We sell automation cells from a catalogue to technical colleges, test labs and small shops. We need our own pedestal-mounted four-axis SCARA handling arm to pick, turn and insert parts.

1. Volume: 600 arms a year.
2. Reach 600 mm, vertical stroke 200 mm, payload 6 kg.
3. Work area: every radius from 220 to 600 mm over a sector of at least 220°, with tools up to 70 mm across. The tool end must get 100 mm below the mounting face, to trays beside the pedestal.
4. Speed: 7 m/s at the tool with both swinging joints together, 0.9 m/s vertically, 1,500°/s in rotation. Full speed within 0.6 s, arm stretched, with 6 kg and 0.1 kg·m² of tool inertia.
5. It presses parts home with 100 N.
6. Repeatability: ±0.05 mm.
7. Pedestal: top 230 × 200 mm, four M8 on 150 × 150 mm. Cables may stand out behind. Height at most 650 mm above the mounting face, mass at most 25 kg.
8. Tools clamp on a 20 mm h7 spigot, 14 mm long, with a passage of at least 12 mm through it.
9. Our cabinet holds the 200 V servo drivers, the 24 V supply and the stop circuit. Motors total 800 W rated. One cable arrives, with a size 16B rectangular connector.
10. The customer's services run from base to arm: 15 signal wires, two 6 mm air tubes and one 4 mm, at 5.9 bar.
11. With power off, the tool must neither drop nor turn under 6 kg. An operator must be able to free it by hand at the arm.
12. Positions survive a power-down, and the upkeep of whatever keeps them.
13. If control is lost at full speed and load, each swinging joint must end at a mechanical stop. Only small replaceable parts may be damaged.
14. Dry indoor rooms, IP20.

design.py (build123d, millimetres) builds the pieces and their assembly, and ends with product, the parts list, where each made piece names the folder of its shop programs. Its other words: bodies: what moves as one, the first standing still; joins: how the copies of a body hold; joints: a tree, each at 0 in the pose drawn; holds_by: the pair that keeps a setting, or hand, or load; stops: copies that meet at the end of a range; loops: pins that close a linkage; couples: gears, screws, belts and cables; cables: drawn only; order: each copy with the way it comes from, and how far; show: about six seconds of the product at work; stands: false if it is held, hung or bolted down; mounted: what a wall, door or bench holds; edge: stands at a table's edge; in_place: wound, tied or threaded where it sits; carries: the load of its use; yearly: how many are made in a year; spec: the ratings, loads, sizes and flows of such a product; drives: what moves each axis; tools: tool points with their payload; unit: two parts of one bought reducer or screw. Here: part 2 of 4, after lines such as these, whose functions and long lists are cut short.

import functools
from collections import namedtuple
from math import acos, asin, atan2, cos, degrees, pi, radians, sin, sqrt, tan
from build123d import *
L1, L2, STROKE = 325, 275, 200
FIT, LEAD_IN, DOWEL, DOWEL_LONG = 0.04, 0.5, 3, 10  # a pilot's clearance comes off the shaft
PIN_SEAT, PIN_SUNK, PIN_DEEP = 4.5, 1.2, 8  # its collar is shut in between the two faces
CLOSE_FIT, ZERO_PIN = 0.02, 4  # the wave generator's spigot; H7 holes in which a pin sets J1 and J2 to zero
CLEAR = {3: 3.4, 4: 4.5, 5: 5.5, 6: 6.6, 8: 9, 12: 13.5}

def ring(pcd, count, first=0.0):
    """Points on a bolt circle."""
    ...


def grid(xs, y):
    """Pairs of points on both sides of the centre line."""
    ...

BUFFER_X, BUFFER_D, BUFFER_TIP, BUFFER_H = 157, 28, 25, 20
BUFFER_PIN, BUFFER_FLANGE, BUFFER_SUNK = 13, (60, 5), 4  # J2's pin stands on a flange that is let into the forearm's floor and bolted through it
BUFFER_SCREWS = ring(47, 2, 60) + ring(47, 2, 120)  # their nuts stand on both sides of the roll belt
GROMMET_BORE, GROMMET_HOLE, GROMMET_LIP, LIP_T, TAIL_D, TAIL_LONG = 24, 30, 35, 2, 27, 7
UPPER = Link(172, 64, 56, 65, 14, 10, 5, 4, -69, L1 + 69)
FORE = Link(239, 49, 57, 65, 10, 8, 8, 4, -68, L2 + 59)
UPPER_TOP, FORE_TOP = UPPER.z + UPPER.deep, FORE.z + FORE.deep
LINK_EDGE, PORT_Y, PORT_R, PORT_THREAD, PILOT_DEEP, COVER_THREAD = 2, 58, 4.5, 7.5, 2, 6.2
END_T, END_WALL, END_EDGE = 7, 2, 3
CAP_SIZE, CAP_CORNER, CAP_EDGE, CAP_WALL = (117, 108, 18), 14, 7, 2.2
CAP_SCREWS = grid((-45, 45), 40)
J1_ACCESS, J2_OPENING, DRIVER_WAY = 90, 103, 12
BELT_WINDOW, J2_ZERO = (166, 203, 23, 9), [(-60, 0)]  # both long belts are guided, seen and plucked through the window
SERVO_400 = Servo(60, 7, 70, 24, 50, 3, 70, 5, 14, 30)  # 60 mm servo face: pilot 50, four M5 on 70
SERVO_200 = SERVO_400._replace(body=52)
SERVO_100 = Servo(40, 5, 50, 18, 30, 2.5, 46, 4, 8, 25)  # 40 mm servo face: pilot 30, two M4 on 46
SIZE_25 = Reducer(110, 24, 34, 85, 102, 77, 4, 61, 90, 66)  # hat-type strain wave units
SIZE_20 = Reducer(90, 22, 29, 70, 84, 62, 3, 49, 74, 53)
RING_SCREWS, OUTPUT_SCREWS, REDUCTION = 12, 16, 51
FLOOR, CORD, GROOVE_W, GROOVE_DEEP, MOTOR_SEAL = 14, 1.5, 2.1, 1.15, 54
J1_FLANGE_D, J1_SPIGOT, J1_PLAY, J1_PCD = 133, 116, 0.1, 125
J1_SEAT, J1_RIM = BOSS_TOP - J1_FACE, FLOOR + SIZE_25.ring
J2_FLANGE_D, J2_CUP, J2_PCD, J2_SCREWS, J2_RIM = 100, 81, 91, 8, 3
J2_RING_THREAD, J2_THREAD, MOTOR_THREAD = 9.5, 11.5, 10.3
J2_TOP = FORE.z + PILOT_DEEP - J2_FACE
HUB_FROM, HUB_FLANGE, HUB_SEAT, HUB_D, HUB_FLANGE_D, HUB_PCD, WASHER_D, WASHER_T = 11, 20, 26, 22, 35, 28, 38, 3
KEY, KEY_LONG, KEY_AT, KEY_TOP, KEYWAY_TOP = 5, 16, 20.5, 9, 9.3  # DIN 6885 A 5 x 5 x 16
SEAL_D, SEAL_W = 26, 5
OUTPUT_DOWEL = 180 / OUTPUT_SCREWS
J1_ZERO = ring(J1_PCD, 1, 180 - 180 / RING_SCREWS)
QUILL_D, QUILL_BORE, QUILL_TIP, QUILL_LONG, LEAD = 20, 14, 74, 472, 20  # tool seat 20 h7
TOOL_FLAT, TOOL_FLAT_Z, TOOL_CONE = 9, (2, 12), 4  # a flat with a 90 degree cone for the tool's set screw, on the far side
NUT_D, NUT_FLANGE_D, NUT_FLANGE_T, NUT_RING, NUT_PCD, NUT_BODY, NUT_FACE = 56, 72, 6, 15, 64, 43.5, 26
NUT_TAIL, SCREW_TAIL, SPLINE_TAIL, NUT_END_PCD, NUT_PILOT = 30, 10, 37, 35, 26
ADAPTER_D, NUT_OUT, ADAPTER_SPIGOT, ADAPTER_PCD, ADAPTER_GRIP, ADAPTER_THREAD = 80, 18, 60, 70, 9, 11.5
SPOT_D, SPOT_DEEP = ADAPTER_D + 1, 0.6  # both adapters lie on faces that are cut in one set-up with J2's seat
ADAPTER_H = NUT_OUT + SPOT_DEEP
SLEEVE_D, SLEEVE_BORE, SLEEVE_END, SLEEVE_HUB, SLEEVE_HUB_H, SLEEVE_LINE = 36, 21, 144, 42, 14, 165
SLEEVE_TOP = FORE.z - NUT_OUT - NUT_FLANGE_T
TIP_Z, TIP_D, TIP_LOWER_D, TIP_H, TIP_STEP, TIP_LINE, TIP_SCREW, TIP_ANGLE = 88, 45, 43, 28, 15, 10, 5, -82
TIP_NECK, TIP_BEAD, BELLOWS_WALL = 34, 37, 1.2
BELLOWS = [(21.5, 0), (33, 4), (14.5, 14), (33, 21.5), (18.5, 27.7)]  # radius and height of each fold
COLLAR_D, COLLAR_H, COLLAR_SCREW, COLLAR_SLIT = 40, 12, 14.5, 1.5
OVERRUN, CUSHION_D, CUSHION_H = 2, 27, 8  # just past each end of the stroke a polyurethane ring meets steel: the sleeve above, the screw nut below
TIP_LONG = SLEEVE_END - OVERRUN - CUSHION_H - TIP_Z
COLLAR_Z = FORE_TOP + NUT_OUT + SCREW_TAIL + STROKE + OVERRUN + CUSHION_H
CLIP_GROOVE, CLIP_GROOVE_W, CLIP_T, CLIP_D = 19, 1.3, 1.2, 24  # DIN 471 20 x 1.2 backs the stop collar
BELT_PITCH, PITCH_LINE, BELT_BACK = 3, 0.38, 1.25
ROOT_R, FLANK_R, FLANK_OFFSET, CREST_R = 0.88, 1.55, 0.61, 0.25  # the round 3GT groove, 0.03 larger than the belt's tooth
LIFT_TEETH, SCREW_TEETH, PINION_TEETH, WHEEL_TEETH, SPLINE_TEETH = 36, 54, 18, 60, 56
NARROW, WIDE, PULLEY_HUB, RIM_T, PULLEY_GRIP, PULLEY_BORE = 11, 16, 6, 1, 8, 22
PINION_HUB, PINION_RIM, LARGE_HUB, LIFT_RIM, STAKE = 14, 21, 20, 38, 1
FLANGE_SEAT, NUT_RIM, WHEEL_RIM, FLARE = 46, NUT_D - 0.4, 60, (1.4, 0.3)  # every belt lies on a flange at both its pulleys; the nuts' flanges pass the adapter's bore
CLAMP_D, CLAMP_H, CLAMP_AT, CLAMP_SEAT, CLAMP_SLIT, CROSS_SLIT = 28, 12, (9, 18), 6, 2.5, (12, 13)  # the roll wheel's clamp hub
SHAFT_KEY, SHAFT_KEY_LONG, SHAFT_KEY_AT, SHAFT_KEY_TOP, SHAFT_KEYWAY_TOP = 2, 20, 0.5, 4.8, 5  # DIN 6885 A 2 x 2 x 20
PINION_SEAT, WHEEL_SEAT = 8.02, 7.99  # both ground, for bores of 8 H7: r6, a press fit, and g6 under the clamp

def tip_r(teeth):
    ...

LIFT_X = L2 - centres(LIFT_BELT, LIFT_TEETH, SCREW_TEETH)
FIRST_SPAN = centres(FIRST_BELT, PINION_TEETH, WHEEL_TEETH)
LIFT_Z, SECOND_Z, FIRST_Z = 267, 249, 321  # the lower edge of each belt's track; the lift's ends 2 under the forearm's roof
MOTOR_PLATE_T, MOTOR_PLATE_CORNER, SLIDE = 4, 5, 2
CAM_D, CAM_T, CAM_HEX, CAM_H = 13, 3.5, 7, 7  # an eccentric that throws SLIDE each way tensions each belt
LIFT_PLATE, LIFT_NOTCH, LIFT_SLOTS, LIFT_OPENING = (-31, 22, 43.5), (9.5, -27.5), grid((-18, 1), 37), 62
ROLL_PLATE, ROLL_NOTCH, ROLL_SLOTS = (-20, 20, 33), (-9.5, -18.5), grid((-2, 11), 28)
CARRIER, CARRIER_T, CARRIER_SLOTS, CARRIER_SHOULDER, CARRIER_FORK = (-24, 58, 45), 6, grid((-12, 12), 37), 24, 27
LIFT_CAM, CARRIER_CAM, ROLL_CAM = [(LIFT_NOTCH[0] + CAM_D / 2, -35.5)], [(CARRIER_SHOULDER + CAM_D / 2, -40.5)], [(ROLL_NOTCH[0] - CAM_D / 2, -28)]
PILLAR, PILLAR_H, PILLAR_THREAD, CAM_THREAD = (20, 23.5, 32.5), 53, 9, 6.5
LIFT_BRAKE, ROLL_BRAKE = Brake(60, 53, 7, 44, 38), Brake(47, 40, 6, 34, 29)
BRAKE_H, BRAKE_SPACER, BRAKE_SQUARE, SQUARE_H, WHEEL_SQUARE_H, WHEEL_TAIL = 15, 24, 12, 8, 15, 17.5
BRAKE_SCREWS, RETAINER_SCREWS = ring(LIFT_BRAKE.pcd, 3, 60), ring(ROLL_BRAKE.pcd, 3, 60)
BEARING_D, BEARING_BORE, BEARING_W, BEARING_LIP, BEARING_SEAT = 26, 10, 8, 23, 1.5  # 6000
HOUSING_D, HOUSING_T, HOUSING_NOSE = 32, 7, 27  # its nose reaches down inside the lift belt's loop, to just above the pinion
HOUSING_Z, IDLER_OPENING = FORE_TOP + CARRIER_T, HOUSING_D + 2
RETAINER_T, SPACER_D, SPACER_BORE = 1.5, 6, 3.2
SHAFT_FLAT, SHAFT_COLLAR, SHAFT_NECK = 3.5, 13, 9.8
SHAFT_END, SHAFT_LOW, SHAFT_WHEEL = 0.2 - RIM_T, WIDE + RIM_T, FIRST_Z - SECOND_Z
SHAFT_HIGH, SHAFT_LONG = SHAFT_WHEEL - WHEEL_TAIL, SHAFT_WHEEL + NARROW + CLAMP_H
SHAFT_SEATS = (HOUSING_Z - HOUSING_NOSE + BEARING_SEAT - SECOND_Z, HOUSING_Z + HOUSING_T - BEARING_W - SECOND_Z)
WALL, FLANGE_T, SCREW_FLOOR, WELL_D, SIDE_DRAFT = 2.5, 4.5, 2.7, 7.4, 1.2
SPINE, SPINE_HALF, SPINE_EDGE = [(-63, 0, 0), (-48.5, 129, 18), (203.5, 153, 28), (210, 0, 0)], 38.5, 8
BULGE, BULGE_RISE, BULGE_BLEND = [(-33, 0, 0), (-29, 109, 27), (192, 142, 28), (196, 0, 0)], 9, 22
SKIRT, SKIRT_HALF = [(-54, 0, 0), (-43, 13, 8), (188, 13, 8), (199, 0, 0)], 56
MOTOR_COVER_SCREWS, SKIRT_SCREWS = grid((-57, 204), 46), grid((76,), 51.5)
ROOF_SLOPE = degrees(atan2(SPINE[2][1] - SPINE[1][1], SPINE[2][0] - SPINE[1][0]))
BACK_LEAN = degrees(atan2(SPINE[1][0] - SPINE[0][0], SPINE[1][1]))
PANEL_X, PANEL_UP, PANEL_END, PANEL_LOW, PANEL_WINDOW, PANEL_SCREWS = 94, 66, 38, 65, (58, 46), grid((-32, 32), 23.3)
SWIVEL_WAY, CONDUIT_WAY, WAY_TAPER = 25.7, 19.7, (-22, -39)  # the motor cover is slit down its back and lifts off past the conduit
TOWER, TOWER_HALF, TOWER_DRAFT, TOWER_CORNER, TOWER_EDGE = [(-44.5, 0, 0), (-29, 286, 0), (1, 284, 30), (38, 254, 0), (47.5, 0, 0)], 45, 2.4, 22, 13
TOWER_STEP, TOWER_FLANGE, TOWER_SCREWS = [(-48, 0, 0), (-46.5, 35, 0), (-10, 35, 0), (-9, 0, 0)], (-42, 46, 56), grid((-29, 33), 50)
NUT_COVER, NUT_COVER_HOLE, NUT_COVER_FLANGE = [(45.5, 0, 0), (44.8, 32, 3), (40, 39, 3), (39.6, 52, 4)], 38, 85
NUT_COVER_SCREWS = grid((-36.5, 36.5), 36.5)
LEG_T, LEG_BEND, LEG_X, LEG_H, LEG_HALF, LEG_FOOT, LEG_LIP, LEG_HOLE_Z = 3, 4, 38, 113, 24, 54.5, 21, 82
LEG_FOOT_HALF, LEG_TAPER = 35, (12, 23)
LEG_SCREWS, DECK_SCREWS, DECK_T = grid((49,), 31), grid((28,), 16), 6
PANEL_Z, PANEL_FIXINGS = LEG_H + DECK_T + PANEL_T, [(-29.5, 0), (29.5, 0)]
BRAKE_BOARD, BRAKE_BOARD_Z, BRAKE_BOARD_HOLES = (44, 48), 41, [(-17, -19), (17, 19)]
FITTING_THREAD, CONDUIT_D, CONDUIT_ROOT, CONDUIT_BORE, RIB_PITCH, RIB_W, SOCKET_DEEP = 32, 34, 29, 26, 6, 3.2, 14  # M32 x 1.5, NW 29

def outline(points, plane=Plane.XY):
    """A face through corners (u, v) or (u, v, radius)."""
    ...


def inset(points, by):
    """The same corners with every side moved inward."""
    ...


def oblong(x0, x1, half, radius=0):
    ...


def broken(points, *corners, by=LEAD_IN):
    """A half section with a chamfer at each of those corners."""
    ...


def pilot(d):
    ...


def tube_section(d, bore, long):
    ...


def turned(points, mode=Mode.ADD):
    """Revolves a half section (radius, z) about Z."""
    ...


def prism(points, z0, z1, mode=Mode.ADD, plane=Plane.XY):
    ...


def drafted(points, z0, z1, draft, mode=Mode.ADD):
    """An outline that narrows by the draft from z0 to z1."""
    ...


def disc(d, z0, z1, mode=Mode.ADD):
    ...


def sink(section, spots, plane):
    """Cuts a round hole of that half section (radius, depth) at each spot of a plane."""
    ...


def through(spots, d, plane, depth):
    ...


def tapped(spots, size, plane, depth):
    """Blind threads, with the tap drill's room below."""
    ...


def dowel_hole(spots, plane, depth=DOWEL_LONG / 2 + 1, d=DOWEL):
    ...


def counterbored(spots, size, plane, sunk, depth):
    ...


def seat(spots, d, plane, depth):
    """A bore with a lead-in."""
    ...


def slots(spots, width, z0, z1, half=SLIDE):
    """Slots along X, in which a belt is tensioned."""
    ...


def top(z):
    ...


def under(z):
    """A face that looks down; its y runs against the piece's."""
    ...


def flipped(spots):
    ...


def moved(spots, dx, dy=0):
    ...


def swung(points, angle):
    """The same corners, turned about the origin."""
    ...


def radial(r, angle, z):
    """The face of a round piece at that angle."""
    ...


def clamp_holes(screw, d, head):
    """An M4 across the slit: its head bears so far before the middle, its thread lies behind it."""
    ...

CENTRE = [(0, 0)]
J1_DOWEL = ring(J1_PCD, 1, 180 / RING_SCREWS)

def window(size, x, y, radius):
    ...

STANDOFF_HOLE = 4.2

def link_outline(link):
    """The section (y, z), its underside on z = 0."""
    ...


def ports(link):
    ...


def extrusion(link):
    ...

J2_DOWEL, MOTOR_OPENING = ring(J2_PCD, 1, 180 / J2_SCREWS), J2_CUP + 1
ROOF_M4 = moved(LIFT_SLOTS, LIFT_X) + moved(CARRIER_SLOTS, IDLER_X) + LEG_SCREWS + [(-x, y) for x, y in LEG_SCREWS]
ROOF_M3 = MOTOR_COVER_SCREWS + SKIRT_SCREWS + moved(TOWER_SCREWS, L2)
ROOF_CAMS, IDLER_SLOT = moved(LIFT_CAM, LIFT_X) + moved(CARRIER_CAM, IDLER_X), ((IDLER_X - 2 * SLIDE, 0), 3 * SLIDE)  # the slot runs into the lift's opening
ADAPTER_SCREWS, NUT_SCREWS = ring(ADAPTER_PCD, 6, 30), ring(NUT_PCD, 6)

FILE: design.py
def make_forearm():
    roof, floor = top(FORE.deep), under(0)
    with BuildPart() as part:
        add(extrusion(FORE))
        through(CENTRE, MOTOR_OPENING, roof, FORE.deep)
        seat(CENTRE, J2_FLANGE_D, floor, PILOT_DEEP)
        through(ring(J2_PCD, J2_SCREWS), CLEAR[4], floor, FORE.floor)
        through(J2_DOWEL, DOWEL, floor, FORE.floor)
        through(ring(J2_PCD, J2_SCREWS), DRIVER_WAY, roof, FORE.roof)
        slots([(LIFT_X, 0)], LIFT_OPENING, FORE.deep - FORE.roof, FORE.deep)
        slots([IDLER_SLOT[0]], IDLER_OPENING, FORE.deep - FORE.roof, FORE.deep, IDLER_SLOT[1])
        prism(oblong(*BELT_WINDOW), FORE.deep - FORE.roof, FORE.deep, Mode.SUBTRACT)
        through(ROOF_M4, 4, roof, FORE.roof)
        through(ROOF_CAMS, 3, roof, FORE.roof)
        tapped(ROOF_M3, 3, roof, COVER_THREAD)
        for face in (roof, floor):
            through([(L2, 0)], SPOT_D, face, SPOT_DEEP)
            seat([(L2, 0)], ADAPTER_SPIGOT, face.offset(-SPOT_DEEP), FORE.roof)
            through(moved(ADAPTER_SCREWS, L2), 4, face, FORE.roof)
        through(moved(NUT_COVER_SCREWS, L2), 3, floor, FORE.floor)
        seat([(BUFFER_X, 0)], BUFFER_FLANGE[0], floor, BUFFER_SUNK)
        through(moved(BUFFER_SCREWS, BUFFER_X), CLEAR[5], floor, FORE.floor)
        through(J2_ZERO, ZERO_PIN, floor, FORE.floor)
    return part.part


def wells(spots, high):
    """Drafted counterbores for flanged M3 button heads, down to a floor."""
    flare = (high - SCREW_FLOOR) * tan(radians(1))
    sink([(WELL_D / 2 + flare, 0), (WELL_D / 2, high - SCREW_FLOOR), (CLEAR[3] / 2, high - SCREW_FLOOR), (CLEAR[3] / 2, high), (0, high)], spots, top(high))


def moulded(skin, room):
    with BuildPart() as part:
        add(skin)
        add(room, mode=Mode.SUBTRACT)
    return part.part


@functools.cache
def end_cap(link):
    """Outside and inside of an end cap, its rim on z = 0."""
    edge = [(y, z, END_EDGE + 1) for y, z, r in link_outline(link)]
    with BuildPart() as skin:
        drafted(edge, 0, END_T, 2)
        fillet(skin.edges().group_by(Axis.Z)[-1], END_EDGE)
        for y, z in ports(link):  # oval wells keep the wall even
            drafted(window((WELL_D + 1, WELL_D), y * (1 + 0.5 / PORT_Y), z, WELL_D / 2 - 0.1), END_T, SCREW_FLOOR, 1, Mode.SUBTRACT)
        through(ports(link), CLEAR[3], top(SCREW_FLOOR), SCREW_FLOOR)
    with BuildPart() as room:
        inner = inset(edge, END_WALL)
        drafted(inner, 0, END_T - END_WALL, 2)
        fillet(room.edges().group_by(Axis.Z)[-1], END_EDGE - END_WALL)
        for y, z in ports(link):
            drafted(window((16, WELL_D + 3.4), y * (1 + 2.7 / PORT_Y), z, 5.2), END_T - END_WALL, 0, 2, Mode.SUBTRACT)
    return skin.part, room.part


def make_arm_end_cap():
    return moulded(*end_cap(UPPER))


def make_forearm_end_cap():
    return moulded(*end_cap(FORE))


@functools.cache
def joint_cap():
    edge, high = oblong(-CAP_SIZE[0] / 2, CAP_SIZE[0] / 2, CAP_SIZE[1] / 2, CAP_CORNER), CAP_SIZE[2]
    with BuildPart() as skin:
        drafted(edge, 0, high, 2)
        fillet(skin.edges().group_by(Axis.Z)[-1], CAP_EDGE)
        wells(CAP_SCREWS, high)
    with BuildPart() as room:
        drafted(inset(edge, CAP_WALL), 0, high - CAP_WALL, 2)
        fillet(room.edges().group_by(Axis.Z)[-1], CAP_EDGE - CAP_WALL)
        boss = WELL_D / 2 + 1.8
        sink([(boss + 1.6, 0), (boss + 1.6, CAP_WALL - 0.3), (boss + 0.4, CAP_WALL + 0.3, 1), (boss, high), (0, high)], CAP_SCREWS, top(high))
    return skin.part, room.part


def make_joint_cap():
    return moulded(*joint_cap())


# ---------------------------------------------------------------- Covers
def upright(points, wall):
    """A cover's side outline, moved in by the wall, still standing on z = 0."""
    inner = inset(points, wall)
    foot = lambda p, q: (p[0] - p[1] * (q[0] - p[0]) / (q[1] - p[1]), 0, 0)
    return [foot(inner[0], inner[1]), *inner[1:-1], foot(inner[-1], inner[-2])]


def lobe(points, half, edge, wall=0.0, draft=SIDE_DRAFT):
    """A side outline between two drafted flanks, its edges rounded."""
    high = max(p[1] for p in points) + 1
    with BuildPart() as body:
        prism(upright(points, wall), -half, half, plane=Plane.XZ)
        lean = high * tan(radians(draft))
        prism([(wall - half, 0), (half - wall, 0), (half - wall - lean, high), (wall - half + lean, high)], -100, 300, Mode.INTERSECT, Plane.YZ)
        if edge > wall:
            flanks = body.faces().sort_by(Axis.Y)
            fillet([e for e in flanks[0].edges() + flanks[-1].edges() if e.center().Z > 0.01], edge - wall)
    return body.part


def bulges(wall=0.0):
    """The swelling on each flank of the motor cover, blended into it on an S."""
    lean, swellings = radians(SIDE_DRAFT), []
    for side in (-1, 1):
        sections = []
        for u in (0, 0.2, 0.4, 0.6, 0.8, 1):
            phase = pi * (0.1 + 0.85 * u)
            slope = atan2(BULGE_RISE * 0.85 * pi / 2 * sin(phase), BULGE_BLEND)
            out = SPINE_HALF - 0.5 + BULGE_RISE * (1 - cos(phase)) / 2 - wall * cos(slope)
            flank = Plane((0, side * out, 0), x_dir=(1, 0, 0), z_dir=(0, -cos(lean), -side * sin(lean)))
            sections.append(outline(upright(BULGE, BULGE_BLEND * u + wall * sin(slope)), flank))
        swellings.append(Solid.make_loft([s.outer_wire() for s in sections]))
    return swellings


def roof_face(lift=0.0):
    """The motor cover's top, at the middle of its window."""
    a = radians(ROOF_SLOPE)
    return Plane((PANEL_X, 0, SPINE[1][1] + (PANEL_X - SPINE[1][0]) * tan(a)), x_dir=(cos(a), 0, sin(a)), z_dir=(-sin(a), 0, cos(a))).offset(lift)


def rear_face(lift=0.0):
    """The motor cover's back, between its four screws."""
    a = radians(BACK_LEAN)
    return Plane((SPINE[0][0] + PANEL_UP * tan(a), 0, PANEL_UP), x_dir=(sin(a), 0, cos(a)), z_dir=(-cos(a), 0, sin(a))).offset(lift)


SWIVEL_OPENING = [(SWIVEL_WAY, SWIVEL_WAY, SWIVEL_WAY - 0.5), (WAY_TAPER[0], SWIVEL_WAY, 6), (WAY_TAPER[1], CONDUIT_WAY - 0.7)]
SWIVEL_OPENING += [(x, -y, *r) for x, y, *r in reversed(SWIVEL_OPENING)]


@functools.cache
def motor_cover():
    with BuildPart() as skin:
        add([lobe(SPINE, SPINE_HALF, SPINE_EDGE), *bulges(), lobe(SKIRT, SKIRT_HALF - 0.3, 3)])
        drafted(oblong(SPINE[0][0] - 0.5, SPINE[-1][0] + 0.5, SKIRT_HALF, 10), 0, FLANGE_T, 2)
        wells(MOTOR_COVER_SCREWS, FLANGE_T)
        for x, y in SKIRT_SCREWS:  # a well would leave too thin a wall here, so the notch runs down to the screw's seat
            drafted(window((WELL_D + 2, 14), x, y * (1 + 2.9 / abs(y)), 3.5), SKIRT[1][1] + 1, SCREW_FLOOR, 2, Mode.SUBTRACT)
        through(SKIRT_SCREWS, CLEAR[3], top(SCREW_FLOOR), SCREW_FLOOR)
        drafted(window(PANEL_WINDOW, PANEL_X, 0, 5), 152, 132, 1, Mode.SUBTRACT)
        drafted(SWIVEL_OPENING, 140, 118, 1, Mode.SUBTRACT)
        drafted(oblong(SPINE[0][0] - 10, WAY_TAPER[1] + 6, CONDUIT_WAY), 140, -1, 0.7, Mode.SUBTRACT)
    with BuildPart() as room:
        add([lobe(SPINE, SPINE_HALF, SPINE_EDGE, WALL), *bulges(WALL), lobe(SKIRT, SKIRT_HALF - 0.3, 3, WALL)])
        for x, y in SKIRT_SCREWS:
            drafted(window((WELL_D + 7, 16), x, y * (1 + 1.5 / abs(y)), 3), SKIRT[1][1], -1, 1, Mode.SUBTRACT)
    return skin.part, room.part


def make_motor_cover():
    with BuildPart() as part:
        add(moulded(*motor_cover()))
        for face in (roof_face(), rear_face()):
            through(PANEL_SCREWS, CLEAR[3], face, WALL + 0.5)
    return part.part


def tower(points, half, corner, edge, wall=0.0):
    """A tall lobe with round upright corners and a rounded crown."""
    with BuildPart() as body:
        add(lobe(points, half, 0, wall, TOWER_DRAFT))
        fillet([e for e in body.edges() if e.bounding_box().min.Z < 0.01 and e.center().Z > 1], corner - wall)
        fillet([e for e in body.edges() if e.bounding_box().min.Z > 1 and e.bounding_box().size.X > 1], edge - wall)
    return body.part


@functools.cache
def quill_cover():
    with BuildPart() as skin:
        add([tower(TOWER, TOWER_HALF, TOWER_CORNER, TOWER_EDGE), tower(TOWER_STEP, TOWER_HALF - 0.6, 14, 3.5)])
        drafted(oblong(*TOWER_FLANGE, 8), 0, FLANGE_T, 2)
        wells(TOWER_SCREWS, FLANGE_T)
    with BuildPart() as room:
        add([tower(TOWER, TOWER_HALF, TOWER_CORNER, TOWER_EDGE, WALL), tower(TOWER_STEP, TOWER_HALF - 0.6, 14, 3.5, WALL)])
    return skin.part, room.part


def make_quill_cover():
    return moulded(*quill_cover())


@functools.cache
def nut_cover():
    deep = NUT_COVER[-1][1]
    both = upright([(-r, z, round_) for r, z, round_ in NUT_COVER] + NUT_COVER[::-1], WALL)
    with BuildPart() as skin:
        turned([(0, 0), *NUT_COVER, (0, deep)])
        drafted(oblong(-NUT_COVER_FLANGE / 2, NUT_COVER_FLANGE / 2, NUT_COVER_FLANGE / 2, 6), 0, FLANGE_T, 2)
        wells(NUT_COVER_SCREWS, FLANGE_T)
        through(CENTRE, NUT_COVER_HOLE, top(deep), WALL)
    with BuildPart() as room:
        turned([(0, deep - WALL), *both[len(NUT_COVER):], (0, 0)])
    return skin.part, room.part


def make_nut_cover():
    return moulded(*nut_cover())


# ---------------------------------------------------------------- J1 and J2 drives
MOTOR_SCREWS = ring(SERVO_400.pcd, 4, 45)
SMALL_MOTOR_SCREWS, HUB_SCREWS = ring(SERVO_100.pcd, 2, 45), ring(HUB_PCD, 3, 60)
J1_FLANGE = broken([(SERVO_400.pilot / 2, 0), ((J1_SPIGOT - J1_PLAY) / 2, 0), ((J1_SPIGOT - J1_PLAY) / 2, J1_SEAT), (J1_FLANGE_D / 2, J1_SEAT), (J1_FLANGE_D / 2, J1_RIM),
                    (SIZE_25.d / 2, J1_RIM), (SIZE_25.d / 2, FLOOR), (SERVO_400.pilot / 2, FLOOR)], 0, 1, 4, 5)
J2_FLANGE = broken([(J2_CUP / 2, -J2_TOP), (pilot(J2_FLANGE_D), -J2_TOP), (pilot(J2_FLANGE_D), FLOOR + J2_RIM), (SIZE_20.d / 2, FLOOR + J2_RIM),
                    (SIZE_20.d / 2, FLOOR), (SERVO_200.pilot / 2, FLOOR), (SERVO_200.pilot / 2, 0), (J2_CUP / 2, 0)], 0, 1, 2, 3, 6)
HUB_TOP = SERVO_400.reach - 0.2
HUB = broken([(SERVO_400.shaft / 2, HUB_FROM), (HUB_D / 2, HUB_FROM), (HUB_D / 2, HUB_FLANGE), (HUB_FLANGE_D / 2, HUB_FLANGE), (HUB_FLANGE_D / 2, HUB_SEAT),
              ((HUB_D - CLOSE_FIT) / 2, HUB_SEAT), ((HUB_D - CLOSE_FIT) / 2, HUB_TOP), (SERVO_400.shaft / 2, HUB_TOP)], 0, 1, 6)


def make_j1_flange():
    with BuildPart() as part:
        turned(J1_FLANGE)
        through(ring(J1_PCD, RING_SCREWS), CLEAR[4], top(J1_RIM), J1_RIM - J1_SEAT)
        through(J1_DOWEL, DOWEL, top(J1_RIM), J1_RIM - J1_SEAT)
        through(J1_ZERO, ZERO_PIN, top(J1_RIM), J1_RIM - J1_SEAT)
        through(ring_spots(SIZE_25), 4, top(FLOOR), FLOOR)
        tapped(MOTOR_SCREWS, 5, under(0), MOTOR_THREAD)
        seal_groove(MOTOR_SEAL, 0, 1)
    return part.part


def make_j2_flange():
    with BuildPart() as part:
        turned(J2_FLANGE)
        tapped(ring_spots(SIZE_20), 3, top(FLOOR), J2_RING_THREAD)
        tapped(MOTOR_SCREWS, 5, under(0), MOTOR_THREAD)
        seal_groove(MOTOR_SEAL, 0, 1)
        tapped(ring(J2_PCD, J2_SCREWS), 4, under(-J2_TOP), J2_THREAD)
        dowel_hole(flipped(J2_DOWEL), under(-J2_TOP), PIN_DEEP)
        through(flipped(J2_DOWEL), PIN_SEAT, under(-J2_TOP), PIN_SUNK)
    return part.part


def make_generator_hub():
    with BuildPart() as part:
        turned(HUB)
        prism(oblong(0, KEYWAY_TOP, KEY / 2), HUB_FROM, HUB_TOP, Mode.SUBTRACT)
        through(HUB_SCREWS, 3, top(HUB_SEAT), HUB_SEAT - HUB_FLANGE)
    return part.part


def make_generator_washer():
    with BuildPart() as part:
        disc(WASHER_D, 0, WASHER_T)
        through(CENTRE, CLEAR[5], top(WASHER_T), WASHER_T)
        through(HUB_SCREWS, CLEAR[3], top(WASHER_T), WASHER_T)
    return part.part


def seal_groove(bore, z, way):
    r = (bore + CORD) / 2
    turned([(r - GROOVE_W / 2, z), (r + GROOVE_W / 2, z), (r + GROOVE_W / 2, z + way * GROOVE_DEEP), (r - GROOVE_W / 2, z + way * GROOVE_DEEP)], Mode.SUBTRACT)


HAT_T, ROLLER = 3, 3.5


def race(size):
    """Radius and height of the crossed rollers."""
    return size.out_d / 2, (size.ring + HAT_T) / 2


def ring_spots(size):
    return ring(size.pcd, RING_SCREWS, 15 if size is SIZE_25 else 0)


def flexspline(size):
    bore = size.wave / 2 + 0.05
    with BuildPart() as part:
        turned([(size.seal / 2 - 2, 0), (pilot(size.d), 0), (pilot(size.d), HAT_T), (size.seal / 2 - 2, HAT_T), (size.seal / 2 - 2, 2.4), (bore + 0.8, 2.4),
                (bore + 0.8, size.high - 1.5), (bore, size.high - 1.5), (bore, 1.6), (size.seal / 2 - 2, 1.6)])
        seal_groove(size.seal, 0, 1)
        through(ring_spots(size), size.screw + 0.4, top(HAT_T), HAT_T)
    return part.part


def output_bearing(size):
    """The outer ring with its crossed rollers."""
    r, z = race(size)
    with BuildPart() as part:
        turned([(r + 0.3, HAT_T), (pilot(size.d), HAT_T), (pilot(size.d), size.ring), (r + 0.3, size.ring), (r + 0.3, z + ROLLER - 0.3), (r, z + ROLLER),
                (r - ROLLER, z), (r, z - ROLLER), (r + 0.3, z - ROLLER + 0.3)])
        through(ring_spots(size), size.screw + 0.4, top(size.ring), size.ring)
    return part.part


OUTPUT_THREAD = 9.5


def circular_spline(size):
    r, z = race(size)
    bore, edge, vee = size.wave / 2 + 0.9, pilot(size.out_d), ROLLER + 0.05
    with BuildPart() as part:
        turned([(bore + 1.5, HAT_T + 1), (edge, HAT_T + 1), (edge, z - vee + r - edge), (r - vee, z), (edge, z + vee - r + edge), (edge, size.high), (bore, size.high),
                (bore, size.high - 13), (bore + 1.5, size.high - 14.5)])
        seal_groove(size.out_seal, size.high, -1)
        through(ring(size.out_pcd, OUTPUT_SCREWS), size.screw, top(size.high), OUTPUT_THREAD)
        through(ring(size.out_pcd, 1, OUTPUT_DOWEL), DOWEL, top(size.high), DOWEL_LONG / 2)
    return part.part


def wave_generator(size):
    low, web, room = HUB_SEAT - FLOOR, SERVO_400.reach - FLOOR, HUB_FLANGE_D / 2 + 2
    with BuildPart() as part:
        turned([(HUB_D / 2, low), (room + 3, low), (room + 3, size.high - 11), (size.wave / 2, size.high - 11), (size.wave / 2, size.high - 2), (room, size.high - 2), (room, web), (HUB_D / 2, web)])
        through(HUB_SCREWS, CLEAR[3], top(web), web - low)
    return part.part


POWER_SOCKET, SIGNAL_SOCKET, SOCKET_H, PLUG_BODY, PLUG_OUT = (9, 7), (12, 5), 5, (16, 13, 11), 11  # neither plug goes on the other's socket
LATCH_W, LATCH_T, LATCH_LONG, BARB, BARB_W, BARB_AT = 5, 1, 9, 0.4, 3, (1.5, 3.5)


def octagon(across):
    a, b = across / 2, across / 2 * tan(pi / 8)
    return [(a, -b, 2), (a, b, 2), (b, a, 2), (-b, a, 2), (-a, b, 2), (-a, -b, 2), (-b, -a, 2), (b, -a, 2)]


def motor_stator(servo):
    large, core = servo.side > 50, servo.side * 0.55
    with BuildPart() as part:
        prism(oblong(-servo.side / 2, servo.side / 2, servo.side / 2, 6 if large else 3), -servo.flange, 0)
        prism(octagon(servo.side - (0 if large else 2)), -servo.body, -servo.flange)
        disc(servo.pilot - FIT, 0, servo.nose)
        disc(servo.shaft + 0.06, -servo.body, servo.nose, Mode.SUBTRACT)
        disc(core, 8 - servo.body, -10, Mode.SUBTRACT)
        through(MOTOR_SCREWS if large else SMALL_MOTOR_SCREWS, CLEAR[servo.screw], top(0), servo.flange)
        if large:
            disc(SEAL_D, servo.nose - SEAL_W, servo.nose, Mode.SUBTRACT)
    return part.part


def key_shape(size, long, middle, crest, mode=Mode.ADD):
    """A round-ended key on the +X side of a shaft."""
    with BuildSketch(Plane.YZ.offset(crest - size)) as sketch:
        with Locations((0, middle)):
            SlotOverall(long, size, rotation=90)
    extrude(sketch.sketch, size, mode=mode)


SHAFT_THREAD = 11


def motor_rotor(servo):
    with BuildPart() as part:
        disc(servo.shaft, -servo.body - 6, servo.reach)
        disc(servo.side * 0.55 - 1, 8.05 - servo.body, -10.05)
        if servo.side > 50:
            key_shape(KEY, KEY_LONG, KEY_AT, KEY_TOP, Mode.SUBTRACT)
            through(CENTRE, 5, top(servo.reach), SHAFT_THREAD)
        else:
            for flat in (oblong(SHAFT_FLAT, 6, 5), window((10, 4), 0, -SHAFT_FLAT - 2, 0)):
                prism(flat, servo.nose + 1, servo.reach, Mode.SUBTRACT)
    return part.part


def socket_spots(servo):
    """Power, then encoder."""
    return [(0, -servo.side / 4 + 1), (0, servo.side / 4 - 1)]


def motor_encoder(servo):
    end = -servo.body - servo.encoder
    with BuildPart() as part:
        prism(octagon(servo.side - 3), end, -servo.body)
        disc(servo.shaft + 8, -servo.body - 8, -servo.body, Mode.SUBTRACT)
        for (x, y), size in zip(socket_spots(servo), (POWER_SOCKET, SIGNAL_SOCKET)):
            prism(socket_outline(size, x, y), end - SOCKET_H, end)
            flank = y - size[1] / 2
            prism([(flank, end - BARB_AT[0]), (flank - BARB, end - BARB_AT[0]), (flank, end - BARB_AT[1])], x - BARB_W / 2, x + BARB_W / 2, plane=Plane.YZ)
    return part.part


def socket_outline(size, x, y):
    """One corner is cut off as a key."""
    a, b = size[0] / 2, size[1] / 2
    return moved([(-a, -b), (a, -b), (a, b), (2 - a, b), (-a, b - 2)], x, y)

def motor_plug(size):
    """It sits on the encoder's end, z = 0, where its latch drops over the socket's barb; the lead leaves toward -X."""
    flank = -size[1] / 2
    with BuildPart() as part:
        prism(oblong(-PLUG_BODY[0] / 2, PLUG_BODY[0] / 2, PLUG_BODY[1] / 2, 2), -PLUG_BODY[2], 0)
        prism(socket_outline(size, 0, 0), -SOCKET_H, 0, Mode.SUBTRACT)
        prism(window((LATCH_W + 1, 6), 0, flank - 2.5, 0), -LATCH_LONG, 0, Mode.SUBTRACT)
        prism(window((LATCH_W, LATCH_T), 0, flank - LATCH_T / 2, 0), -LATCH_LONG, 0)
        prism(window((BARB_W + 0.2, 2 * LATCH_T), 0, flank - LATCH_T / 2, 0), -BARB_AT[1], 0.05 - BARB_AT[0], Mode.SUBTRACT)
        with Locations(Plane.YZ * Pos(0, -PLUG_BODY[2] / 2 - 1, -PLUG_OUT + 2)):
            Cylinder(4, 4)
    return part.part


def motor_key():
    with BuildPart() as part:
        key_shape(KEY, KEY_LONG, KEY_AT, KEY_TOP)
    return part.part


def shaft_key():
    with BuildPart() as part:
        key_shape(SHAFT_KEY, SHAFT_KEY_LONG, SHAFT_KEY_AT, SHAFT_KEY_TOP)
    return part.part


def shaft_seal():
    bore = SERVO_400.shaft / 2
    with BuildPart() as part:
        turned([(bore + 1, 0), (SEAL_D / 2, 0), (SEAL_D / 2, SEAL_W), (SEAL_D / 2 - 1.5, SEAL_W), (SEAL_D / 2 - 1.5, 1.5), (bore + 2, 1.5), (bore + 2, 4.5), (bore + 0.5, 4.5), (bore, 3.5)])
    return part.part


# ---------------------------------------------------------------- Quill
BALL_R, BALL_AT, GROOVES_FROM, TIP_FLAT = 1.6, 10.5, 50, 9.3
TIP_SCREW_ANGLES = (TIP_ANGLE, TIP_ANGLE + 90)


def quill():
    with BuildPart() as part:
        turned(broken([(QUILL_BORE / 2, 0), (QUILL_D / 2, 0), (QUILL_D / 2, QUILL_LONG), (QUILL_BORE / 2, QUILL_LONG)], 0, 1, 2))
        helix = Edge.make_helix(LEAD, LEAD, BALL_AT, center=(0, 0, GROOVES_FROM + 5))
        turn = Solid.sweep(Face(Wire.make_circle(BALL_R, Plane(helix @ 0, z_dir=helix % 0))), helix, is_frenet=True)
        for k in range((QUILL_LONG - GROOVES_FROM - 5) // LEAD + 1):  # all grooves run out at the top, where the nuts go on
            add(Pos(0, 0, k * LEAD) * turn, mode=Mode.SUBTRACT)
        through(ring(2 * BALL_AT + 0.4, 3, 30), 2 * BALL_R, top(QUILL_LONG), QUILL_LONG - GROOVES_FROM)
        for angle in TIP_SCREW_ANGLES:
            prism(oblong(-4, 4, 6), 0, 2, Mode.SUBTRACT, radial(TIP_FLAT, angle, TIP_Z + TIP_SCREW - QUILL_TIP))
        turned_groove(QUILL_D / 2, COLLAR_Z + COLLAR_H - QUILL_TIP + CLIP_T - CLIP_GROOVE_W, CLIP_GROOVE_W, (QUILL_D - CLIP_GROOVE) / 2)
        prism(oblong(*TOOL_FLAT_Z, 6), 0, 2, Mode.SUBTRACT, radial(TOOL_FLAT, 90, 0))
        sink([(TOOL_CONE / 2, 0), (0.25, TOOL_CONE / 2 - 0.25), (0, TOOL_CONE / 2 - 0.25)], [(sum(TOOL_FLAT_Z) / 2, 0)], radial(TOOL_FLAT, 90, 0))
    return part.part


def circlip():
    with BuildPart() as part:
        disc(CLIP_D, 0, CLIP_T)
        prism(oblong(0, CLIP_D / 2 + 2, 4.5, 1.5), 0, CLIP_T)
        disc(CLIP_GROOVE, 0, CLIP_T, Mode.SUBTRACT)
        prism(oblong(0, CLIP_D, 0.75), 0, CLIP_T, Mode.SUBTRACT)
        through(grid((CLIP_D / 2 - 0.5,), 2.6), 2, top(CLIP_T), CLIP_T)
    return part.part


def nut_bearing():
    """The flanged outer ring of either nut; z runs from its seat toward the pulley."""
    bore = NUT_BODY / 2 + 0.05
    with BuildPart() as part:
        turned([(bore, -NUT_FLANGE_T), (NUT_FLANGE_D / 2, -NUT_FLANGE_T), (NUT_FLANGE_D / 2, 0), (pilot(NUT_D), 0), (pilot(NUT_D), NUT_RING), (bore, NUT_RING),
                (bore, 10), (bore + 3, 10), (bore + 3, -1), (bore, -1)])
        through(NUT_SCREWS, CLEAR[4], top(0), NUT_FLANGE_T)
    return part.part


PULLEY_SCREWS, NUT_THREAD = ring(NUT_END_PCD, 6), 10


def nut(tail, splined):
    body, bore = NUT_BODY / 2, QUILL_D / 2 + 0.03
    with BuildPart() as part:
        turned([(bore, -tail), (pilot(NUT_TAIL), -tail), (pilot(NUT_TAIL), -NUT_FLANGE_T), (body, -NUT_FLANGE_T), (body, -0.95), (body + 3, -0.95), (body + 3, 9.95), (body, 9.95),
                (body, NUT_FACE), (NUT_PILOT / 2, NUT_FACE), (NUT_PILOT / 2, NUT_FACE - 3), (bore, NUT_FACE - 3)])
        through(PULLEY_SCREWS, 4, top(NUT_FACE), NUT_THREAD)
        if splined:  # the three rows of balls
            with Locations(*[(x, y, (NUT_FACE - tail) / 2) for x, y in ring(2 * BALL_AT + 0.4, 3, 30)]):
                Cylinder(BALL_R - 0.04, NUT_FACE + tail - 14)
    return part.part


ADAPTER = broken([(NUT_D / 2, 0), (ADAPTER_D / 2, 0), (ADAPTER_D / 2, ADAPTER_H), (pilot(ADAPTER_SPIGOT), ADAPTER_H), (pilot(ADAPTER_SPIGOT), ADAPTER_H + 4), (NUT_D / 2, ADAPTER_H + 4)], 0, 1, 4)


def make_nut_adapter():
    with BuildPart() as part:
        turned(ADAPTER)
        tapped(NUT_SCREWS, 4, under(0), ADAPTER_THREAD)
        counterbored(ADAPTER_SCREWS, 4, under(0), ADAPTER_H - ADAPTER_GRIP, ADAPTER_H)
    return part.part


SLEEVE_H, SLEEVE_LIP, SLEEVE_ANGLES, LINE_W, LINE_DEEP = SLEEVE_TOP - SLEEVE_END, 3, (30, 150), 0.8, 0.5
SLEEVE = broken([(SLEEVE_BORE / 2, 0), (SLEEVE_D / 2, 0), (SLEEVE_D / 2, SLEEVE_H - SLEEVE_HUB_H), (SLEEVE_HUB / 2, SLEEVE_H - SLEEVE_HUB_H), (SLEEVE_HUB / 2, SLEEVE_H),
                 (NUT_TAIL / 2, SLEEVE_H), (NUT_TAIL / 2, SLEEVE_LIP), (SLEEVE_BORE / 2, SLEEVE_LIP)], 1, 5)


def turned_groove(r, z, width, deep):
    turned([(r - deep, z), (r + 1, z), (r + 1, z + width), (r - deep, z + width)], Mode.SUBTRACT)


def make_sleeve():
    with BuildPart() as part:
        turned(SLEEVE)
        turned_groove(SLEEVE_D / 2, SLEEVE_LINE - SLEEVE_END, LINE_W, LINE_DEEP)
        for angle in SLEEVE_ANGLES:
            through(CENTRE, 4, radial(SLEEVE_HUB / 2, angle, SLEEVE_H - SLEEVE_HUB_H / 2), 8)
    return part.part


NECK_W, BEAD_H = 1.3, 1.5
TIP = broken([(QUILL_D / 2, 0), (TIP_LOWER_D / 2, 0), (TIP_LOWER_D / 2, TIP_STEP), (TIP_D / 2, TIP_STEP), (TIP_D / 2, TIP_H), (TIP_BEAD / 2, TIP_H),
              (TIP_BEAD / 2, TIP_H + NECK_W + BEAD_H), (CUSHION_D / 2, TIP_H + NECK_W + BEAD_H), (CUSHION_D / 2, TIP_LONG), (QUILL_D / 2, TIP_LONG)], 1, 6, 9)


def make_tip_collar():
    with BuildPart() as part:
        turned(TIP)
        turned_groove(TIP_BEAD / 2, TIP_H, NECK_W, (TIP_BEAD - TIP_NECK) / 2)
        for z in (TIP_LINE, TIP_STEP - LINE_W):
            turned_groove(TIP_LOWER_D / 2, z, LINE_W, LINE_DEEP)
        for angle in TIP_SCREW_ANGLES:
            through(CENTRE, 5, radial(TIP_LOWER_D / 2, angle, TIP_SCREW), 14)
    return part.part


def bellows_outline(wall):
    """Outside or inside, from the lower lip to the upper."""
    folds = [(r, z, 0.6 if 0 < k < len(BELLOWS) - 1 else 0) for k, (r, z) in enumerate(BELLOWS)]
    inner = inset([(0, 0), *folds, (0, BELLOWS[-1][1])], wall)[1:-1]
    return [(r + (0.8 if round_ and not wall and r > 20 else 0), z, round_) for r, z, round_ in inner]


BELLOWS_MOUTH = 28


def bellows_room():
    high = BELLOWS[-1][1]
    with BuildPart() as room:
        turned([(0, 0), (TIP_NECK / 2, 0), (TIP_NECK / 2, BELLOWS_WALL), *bellows_outline(BELLOWS_WALL), (BELLOWS_MOUTH / 2, high - BELLOWS_WALL), (BELLOWS_MOUTH / 2, high), (0, high)])
    return room.part


def bellows_skin():
    with BuildPart() as skin:
        turned([(0, 0), *bellows_outline(0), (0, BELLOWS[-1][1])])
    return skin.part


def make_bellows():
    # Its two folds cannot stretch over the stroke: it rides on the tip collar and hides the upper stop
    return moulded(bellows_skin(), bellows_room())


COLLAR = broken([(QUILL_D / 2, 0), (COLLAR_D / 2, 0), (COLLAR_D / 2, COLLAR_H), (QUILL_D / 2, COLLAR_H)], 0, 1, 2, 3)
COLLAR_CLAMP, COLLAR_SEAT = (COLLAR_SCREW, COLLAR_H / 2), 5.5


def make_stop_collar():
    with BuildPart() as part:
        turned(COLLAR)
        prism(oblong(0, COLLAR_D, COLLAR_SLIT / 2), 0, COLLAR_H, Mode.SUBTRACT)
        clamp_holes(COLLAR_CLAMP, COLLAR_D, COLLAR_SEAT)
    return part.part


# ---------------------------------------------------------------- Belt drives
def tooth_arcs(teeth):
    """A pulley's outline as arcs through three points: crest round, flank, root, flank, crest round and land for each tooth."""
    r, span = tip_r(teeth), FLANK_R + CREST_R
    flank = Vector(sqrt(r * r - (span - FLANK_OFFSET) ** 2), -FLANK_OFFSET)
    root = Vector(flank.X - sqrt((FLANK_R - ROOT_R) ** 2 - FLANK_OFFSET ** 2), 0)
    angle = atan2(flank.Y, flank.X) + acos((flank.length ** 2 + (r - CREST_R) ** 2 - span ** 2) / (2 * flank.length * (r - CREST_R)))
    crest = Vector(cos(angle), sin(angle)) * (r - CREST_R)
    low, high, land = flank + (root - flank).normalized() * FLANK_R, flank + (crest - flank).normalized() * FLANK_R, crest.normalized() * r
    between = lambda centre, a, b: centre + ((a + b) / 2 - centre).normalized() * (a - centre).length
    half = [(p.X, p.Y) for p in (low, between(flank, low, high), high, between(crest, high, land), land)]
    tooth = flipped(half[::-1]) + [(root.X - ROOT_R, 0)] + half + swung([(r, 0)], 180 / teeth)
    points = [p for k in range(teeth) for p in swung(tooth, 360 * (k + 0.5) / teeth)]
    return [(points[k], points[k + 1], points[(k + 2) % len(points)]) for k in range(0, len(points), 2)]


def cut_teeth(teeth, width):
    with BuildSketch() as grooves:
        Circle(tip_r(teeth) + 2)
        add(Face(Wire([Edge.make_three_point_arc(*arc) for arc in tooth_arcs(teeth)])), mode=Mode.SUBTRACT)
    extrude(grooves.sketch, width, dir=(0, 0, 1), mode=Mode.SUBTRACT)


def stake(hub, z, way):
    """The bead that is rolled over a flange's face at z, and the groove that it comes from."""
    r, bead = pilot(hub), z + way * 0.4
    turned([(r - 0.2, z), (r + 0.3, z), (r + 0.3, bead), (r - 0.2, bead)])
    turned([(r - 0.2, bead), (r + 1, bead), (r + 1, z + way * STAKE), (r - 0.2, z + way * STAKE)], Mode.SUBTRACT)


FLANGE_TAIL, NUT_SPIGOT = RIM_T + STAKE, [(PULLEY_BORE / 2, -2), (pilot(NUT_PILOT), -2), (pilot(NUT_PILOT), 0)]
SCREW_WIDE, SPLINE_HIGH = FORE_TOP + NUT_OUT - NUT_FACE - LIFT_Z, FLANGE_TAIL + WIDE
SCREW_HIGH, SPLINE_WEB = SCREW_WIDE + FLANGE_TAIL, SPLINE_HIGH - 1


def screw_pulley_blank(stock=0.0):
    """It hangs under its nut, so the flange's seat is at the free end."""
    step, tip = pilot(FLANGE_SEAT), tip_r(SCREW_TEETH) + stock
    return broken([*NUT_SPIGOT, (tip, 0), (tip, SCREW_WIDE), (step, SCREW_WIDE), (step, SCREW_HIGH), (PULLEY_BORE / 2, SCREW_HIGH)], 1)


def spline_pulley_blank(stock=0.0):
    """It stands on its nut, with the flange's seat at that end; its top is recessed to clear the screw pulley."""
    step, tip, recess = pilot(FLANGE_SEAT), tip_r(SPLINE_TEETH) + stock, FLANGE_SEAT / 2 + 1
    return broken([*NUT_SPIGOT, (step, 0), (step, FLANGE_TAIL), (tip, FLANGE_TAIL), (tip, SPLINE_HIGH), (recess, SPLINE_HIGH), (recess, SPLINE_WEB), (PULLEY_BORE / 2, SPLINE_WEB)], 1)


def make_screw_pulley(staked=True):
    with BuildPart() as part:
        turned(screw_pulley_blank(1))
        cut_teeth(SCREW_TEETH, SCREW_WIDE)
        counterbored(PULLEY_SCREWS, 4, top(SCREW_HIGH), SCREW_HIGH - PULLEY_GRIP, SCREW_HIGH)
        if staked:
            stake(FLANGE_SEAT, SCREW_WIDE + RIM_T, 1)
    return part.part


def make_spline_pulley(staked=True):
    with BuildPart() as part:
        turned(spline_pulley_blank(1))
        cut_teeth(SPLINE_TEETH, SPLINE_HIGH)
        counterbored(PULLEY_SCREWS, 4, top(SPLINE_WEB), SPLINE_WEB - PULLEY_GRIP, SPLINE_WEB)
        if staked:
            stake(FLANGE_SEAT, STAKE, -1)
    return part.part


SET_ANGLES, SHAFT_STOP, LIFT_TAIL, WHEEL_HIGH = (0, 90), 6.5, FLANGE_TAIL + SQUARE_H, NARROW + CLAMP_H
SQUARE = oblong(-BRAKE_SQUARE / 2, BRAKE_SQUARE / 2, BRAKE_SQUARE / 2, 1)
WHEEL_SQUARE = swung(SQUARE, 45)  # a corner lies over the keyway


def lift_pulley_blank(stock=0.0):
    """Teeth from z = 0, a hub above them and a tail below; the bore ends at z = 0, on the end of the motor's shaft."""
    bore, r, tip, high = SERVO_100.shaft / 2, pilot(LARGE_HUB), tip_r(LIFT_TEETH) + stock, NARROW + RIM_T + PULLEY_HUB
    return broken([(bore, 0), (SHAFT_STOP / 2, 0), (SHAFT_STOP / 2, -LIFT_TAIL), (r, -LIFT_TAIL), (r, 0), (tip, 0), (tip, NARROW), (r, NARROW), (r, high), (bore, high)], 8, 9, by=0.3)


def roll_wheel_blank(stock=0.0):
    """Teeth from z = 0, the clamp hub above them, the flange's seat and a tail below."""
    bore, tail, step, tip, hub = SERVO_100.shaft / 2, LARGE_HUB / 2, pilot(FLANGE_SEAT), tip_r(WHEEL_TEETH) + stock, CLAMP_D / 2
    return broken([(bore, -WHEEL_TAIL), (tail, -WHEEL_TAIL), (tail, -FLANGE_TAIL), (step, -FLANGE_TAIL), (step, 0), (tip, 0), (tip, NARROW), (hub, NARROW), (hub, WHEEL_HIGH), (bore, WHEEL_HIGH)], 8, 9, by=0.3)


def set_screw_z(width):
    return width + RIM_T + PULLEY_HUB / 2


def set_screw_holes(hub):
    for angle in SET_ANGLES:
        through(CENTRE, 3, radial(hub / 2 + 1, angle, set_screw_z(NARROW)), hub / 2 - 1)


def brake_square(corners, z, high):
    """The square that drives a brake's disc."""
    with BuildSketch(top(z)) as waste:
        Circle(LARGE_HUB)
        add(outline(corners), mode=Mode.SUBTRACT)
    extrude(waste.sketch, high, mode=Mode.SUBTRACT)


def make_lift_pulley(staked=True):
    """Two set screws bear on the motor shaft's flats."""
    with BuildPart() as part:
        turned(lift_pulley_blank(1))
        cut_teeth(LIFT_TEETH, NARROW)
        set_screw_holes(LARGE_HUB)
        brake_square(SQUARE, -LIFT_TAIL, SQUARE_H)
        if staked:
            stake(LARGE_HUB, -RIM_T, -1)
            stake(LARGE_HUB, NARROW + RIM_T, 1)
    return part.part


def make_roll_wheel(staked=True):
    """Its slit hub is clamped on the shaft and carries the reversing torque without play; the key clocks it and backs the clamp."""
    with BuildPart() as part:
        turned(roll_wheel_blank(1))
        cut_teeth(WHEEL_TEETH, NARROW)
        prism(oblong(0, SHAFT_KEYWAY_TOP, SHAFT_KEY / 2), -WHEEL_TAIL, WHEEL_HIGH, Mode.SUBTRACT)
        brake_square(WHEEL_SQUARE, -WHEEL_TAIL, WHEEL_SQUARE_H)
        clamp_holes(CLAMP_AT, CLAMP_D, CLAMP_SEAT)
        prism(oblong(0, CLAMP_D, CLAMP_SLIT / 2), CROSS_SLIT[0], WHEEL_HIGH, Mode.SUBTRACT)
        prism(window((2 * CLAMP_D, CLAMP_D), 0, -CLAMP_D / 2, 0), *CROSS_SLIT, Mode.SUBTRACT)
        if staked:
            stake(FLANGE_SEAT, -RIM_T, -1)
    return part.part


def pinion(width, hub):
    """Flanged; plain, to be pressed on the intermediate shaft, or with a hub and two set screws, flush with the end of the motor's shaft."""
    high = width + RIM_T + (PULLEY_HUB if hub else 0)
    with BuildPart() as part:
        disc(2 * tip_r(PINION_TEETH) + 2, 0, width)
        cut_teeth(PINION_TEETH, width)
        for z in (-RIM_T, width):
            disc(PINION_RIM, z, z + RIM_T)
        if hub:
            disc(PINION_HUB, width + RIM_T, high)
            set_screw_holes(PINION_HUB)
        disc(SERVO_100.shaft, -RIM_T, high, Mode.SUBTRACT)
    return part.part


def tube(d, bore, long):
    with BuildPart() as part:
        turned(tube_section(d, bore, long))
    return part.part


def flange_section(d, bore):
    """The face on z = 0 lies against the teeth, and falls away at the rim to lead the belt in."""
    return [(bore / 2, -RIM_T), (d / 2, -RIM_T), (d / 2, -FLARE[1]), (d / 2 - FLARE[0], 0), (bore / 2, 0)]


def belt_flange(d, bore):
    with BuildPart() as part:
        turned(flange_section(d, bore))
    return part.part


def make_lift_flange():
    return belt_flange(LIFT_RIM, LARGE_HUB)


def make_nut_flange():
    return belt_flange(NUT_RIM, FLANGE_SEAT)


def make_wheel_flange():
    return belt_flange(WHEEL_RIM, FLANGE_SEAT)


def make_brake_spacer():
    return tube(SPACER_D, SPACER_BORE, BRAKE_SPACER)


BEARING_SPACER = (BEARING_D - 0.2, BEARING_LIP, SHAFT_SEATS[1] - SHAFT_SEATS[0] - BEARING_W)


def make_bearing_spacer():
    return tube(*BEARING_SPACER)


def belt(first, second, span, width):
    """Its back, lying on the tips of both pulleys: the first at the origin, the second along +X."""
    def loop(extra):
        a, b = tip_r(first) + extra, tip_r(second) + extra
        s = (a - b) / span
        c = sqrt(1 - s * s)
        p, q = [[(x + r * s, side * r * c) for side in (1, -1)] for x, r in ((0, a), (span, b))]
        return Face(Wire([Edge.make_three_point_arc(p[0], (-a, 0), p[1]), Edge.make_line(p[1], q[1]), Edge.make_three_point_arc(q[1], (span + b, 0), q[0]), Edge.make_line(q[0], p[0])]))
    with BuildPart() as part:
        extrude(loop(BELT_BACK), width, dir=(0, 0, 1))
        extrude(loop(0.02), width, dir=(0, 0, 1), mode=Mode.SUBTRACT)
    return part.part


def shaft_outline(stock=0.0):
    neck, journal = SHAFT_NECK / 2, BEARING_BORE / 2 + stock
    low, high = SHAFT_SEATS
    steps = [(PINION_SEAT / 2 + stock, SHAFT_END, SHAFT_LOW), (neck, SHAFT_LOW, low), (journal, low, low + BEARING_W), (SHAFT_COLLAR / 2, low + BEARING_W, high),
             (journal, high, high + BEARING_W), (neck, high + BEARING_W, SHAFT_HIGH), (WHEEL_SEAT / 2 + stock, SHAFT_HIGH, SHAFT_LONG)]
    points = [(0, SHAFT_END), *[(r, z) for r, z0, z1 in steps for z in (z0, z1)], (0, SHAFT_LONG)]
    return broken(points, 1, len(points) - 2)


def make_intermediate_shaft():
    with BuildPart() as part:
        turned(shaft_outline())
        key_shape(SHAFT_KEY, SHAFT_KEY_LONG, SHAFT_WHEEL + SHAFT_KEY_AT, SHAFT_KEY_TOP, Mode.SUBTRACT)
    return part.part


CARRIER_OUTLINE = [(CARRIER[0], -CARRIER[2], 5), (CARRIER_SHOULDER, -CARRIER[2], 1.5), (CARRIER_SHOULDER, -PILLAR[2], 7.5), (CARRIER[1], -PILLAR[2], 2), (CARRIER[1], -PILLAR[1], 2), (CARRIER_FORK, -PILLAR[1], 8)]
CARRIER_OUTLINE += [(x, -y, r) for x, y, r in reversed(CARRIER_OUTLINE)]
PILLARS = [[(PILLAR[0], side * PILLAR[1], 2), (CARRIER[1], side * PILLAR[1], 2), (CARRIER[1], side * PILLAR[2], 2), (PILLAR[0], side * PILLAR[2], 2)] for side in (-1, 1)]
PILLAR_SCREWS, PILLAR_CAM = moved(ROLL_SLOTS, FIRST_SPAN), moved(ROLL_CAM, FIRST_SPAN)


def make_roll_carrier():
    """Open between its pillars, over the forearm's belt window."""
    with BuildPart() as part:
        prism(CARRIER_OUTLINE, 0, CARRIER_T)
        for pillar in PILLARS:
            prism(pillar, CARRIER_T, PILLAR_H)
        seat(CENTRE, HOUSING_D, top(CARRIER_T), CARRIER_T)
        slots(CARRIER_SLOTS, CLEAR[4], 0, CARRIER_T)
        through(RETAINER_SCREWS, 3, top(CARRIER_T), CARRIER_T)
        tapped(PILLAR_SCREWS, 4, top(PILLAR_H), PILLAR_THREAD)
        tapped(PILLAR_CAM, 3, top(PILLAR_H), CAM_THREAD)
    return part.part


HOUSING = broken([(BEARING_LIP / 2, -HOUSING_NOSE), (pilot(HOUSING_D), -HOUSING_NOSE), (pilot(HOUSING_D), 0), (ROLL_BRAKE.d / 2, 0), (ROLL_BRAKE.d / 2, HOUSING_T),
                  (BEARING_D / 2, HOUSING_T), (BEARING_D / 2, BEARING_SEAT - HOUSING_NOSE), (BEARING_LIP / 2, BEARING_SEAT - HOUSING_NOSE)], 1, 5)


def make_bearing_housing():
    with BuildPart() as part:
        turned(HOUSING)
        through(RETAINER_SCREWS, CLEAR[3], top(HOUSING_T), HOUSING_T)
    return part.part


def make_bearing_retainer():
    with BuildPart() as part:
        add(tube(ROLL_BRAKE.d, BEARING_LIP, RETAINER_T))
        through(RETAINER_SCREWS, CLEAR[3], top(RETAINER_T), RETAINER_T)
    return part.part


CAM_FLATS = ring(CAM_HEX / cos(pi / 6), 6)


def make_tension_cam():
    with BuildPart() as part:
        with BuildSketch():
            with Locations((SLIDE, 0)):
                Circle(CAM_D / 2)
        extrude(amount=CAM_T)
        prism(CAM_FLATS, CAM_T, CAM_H)
        through(CENTRE, CLEAR[3], top(CAM_H), CAM_H)
    return part.part


def notched(size, notch):
    """A motor plate with its corner toward the notch cut out, as a shoulder for the cam."""
    back, front, half = size
    (x, y), r = notch, MOTOR_PLATE_CORNER
    lower = [(back, -half, r), (x, -half, 2), (x, y, 2), (front, y, 2)] if x > 0 else [(back, y, 2), (x, y, 2), (x, -half, 2), (front, -half, r)]
    return lower + [(front, half, r), (back, half, r)]


MOTOR_BORE, LIFT_OUTLINE, ROLL_OUTLINE = SERVO_100.pilot + 0.2, notched(LIFT_PLATE, LIFT_NOTCH), notched(ROLL_PLATE, ROLL_NOTCH)


def motor_plate(corners, slot_spots, brake_spots):
    with BuildPart() as part:
        prism(corners, 0, MOTOR_PLATE_T)
        through(CENTRE, MOTOR_BORE, top(MOTOR_PLATE_T), MOTOR_PLATE_T)
        through(flipped(SMALL_MOTOR_SCREWS), 4, top(MOTOR_PLATE_T), MOTOR_PLATE_T)
        slots(slot_spots, CLEAR[4], 0, MOTOR_PLATE_T)
        if brake_spots:
            through(brake_spots, 3, top(MOTOR_PLATE_T), MOTOR_PLATE_T)
    return part.part


def make_lift_motor_plate():
    return motor_plate(LIFT_OUTLINE, LIFT_SLOTS, BRAKE_SCREWS)


def make_roll_motor_plate():
    return motor_plate(ROLL_OUTLINE, ROLL_SLOTS, None)


def brake_magnet(size):
    room = size.disc / 2 + 1
    with BuildPart() as part:
        turned([(9.5, 0), (size.d / 2, 0), (size.d / 2, -size.flange), (size.body / 2, -size.flange), (size.body / 2, -BRAKE_H), (9.5, -BRAKE_H),
                (9.5, -5.05), (room, -5.05), (room, -1.95), (9.5, -1.95)])
        through(ring(size.pcd, 3, 60), CLEAR[3], top(0), size.flange)
    return part.part


def brake_disc(size, square):
    with BuildPart() as part:
        disc(size.disc, -5, -2)
        prism(inset(square, -0.02), -5, -2, Mode.SUBTRACT)
    return part.part


# ---------------------------------------------------------------- Conduit, support and panels
def leg_web(x):
    return Plane.YZ.offset(x)


LEG_STANDOFFS, LEG_EARTH = [(-y, BRAKE_BOARD_Z + z) for y, z in BRAKE_BOARD_HOLES], [(0, BRAKE_BOARD_Z)]


def make_support_leg():
    out, round_ = LEG_X + LEG_T, LEG_BEND + LEG_T
    edge = [(LEG_FOOT_HALF, 0), (LEG_FOOT_HALF, LEG_TAPER[0]), (LEG_HALF, LEG_TAPER[1]), (LEG_HALF, LEG_H)]
    with BuildPart() as part:
        prism([(LEG_FOOT, 0), (LEG_FOOT, LEG_T), (out, LEG_T, LEG_BEND), (out, LEG_H, round_), (LEG_LIP, LEG_H), (LEG_LIP, LEG_H - LEG_T), (LEG_X, LEG_H - LEG_T, LEG_BEND), (LEG_X, 0, round_)],
              -LEG_FOOT_HALF, LEG_FOOT_HALF, plane=Plane.XZ)
        prism(edge + [(-y, z) for y, z in reversed(edge)], 0, LEG_FOOT, Mode.INTERSECT, Plane.YZ)
        through(LEG_SCREWS, CLEAR[4], top(LEG_T), LEG_T)
        through(DECK_SCREWS, CLEAR[4], top(LEG_H), LEG_T)
        for spots, d in (([(0, LEG_HOLE_Z)], GROMMET_HOLE), (LEG_STANDOFFS, STANDOFF_HOLE), (LEG_EARTH, 4)):
            through(spots, d, leg_web(out), LEG_T)
    return part.part


DECK_OUTLINE, DECK_HOLES = oblong(2 - LEG_X, LEG_X - 2, LEG_HALF, 4), DECK_SCREWS + [(-x, y) for x, y in DECK_SCREWS]


def make_support_deck():
    with BuildPart() as part:
        prism(DECK_OUTLINE, 0, DECK_T)
        through(CENTRE, FITTING_THREAD, top(DECK_T), DECK_T)
        through(DECK_HOLES + PANEL_FIXINGS, 4, top(DECK_T), DECK_T)
    return part.part
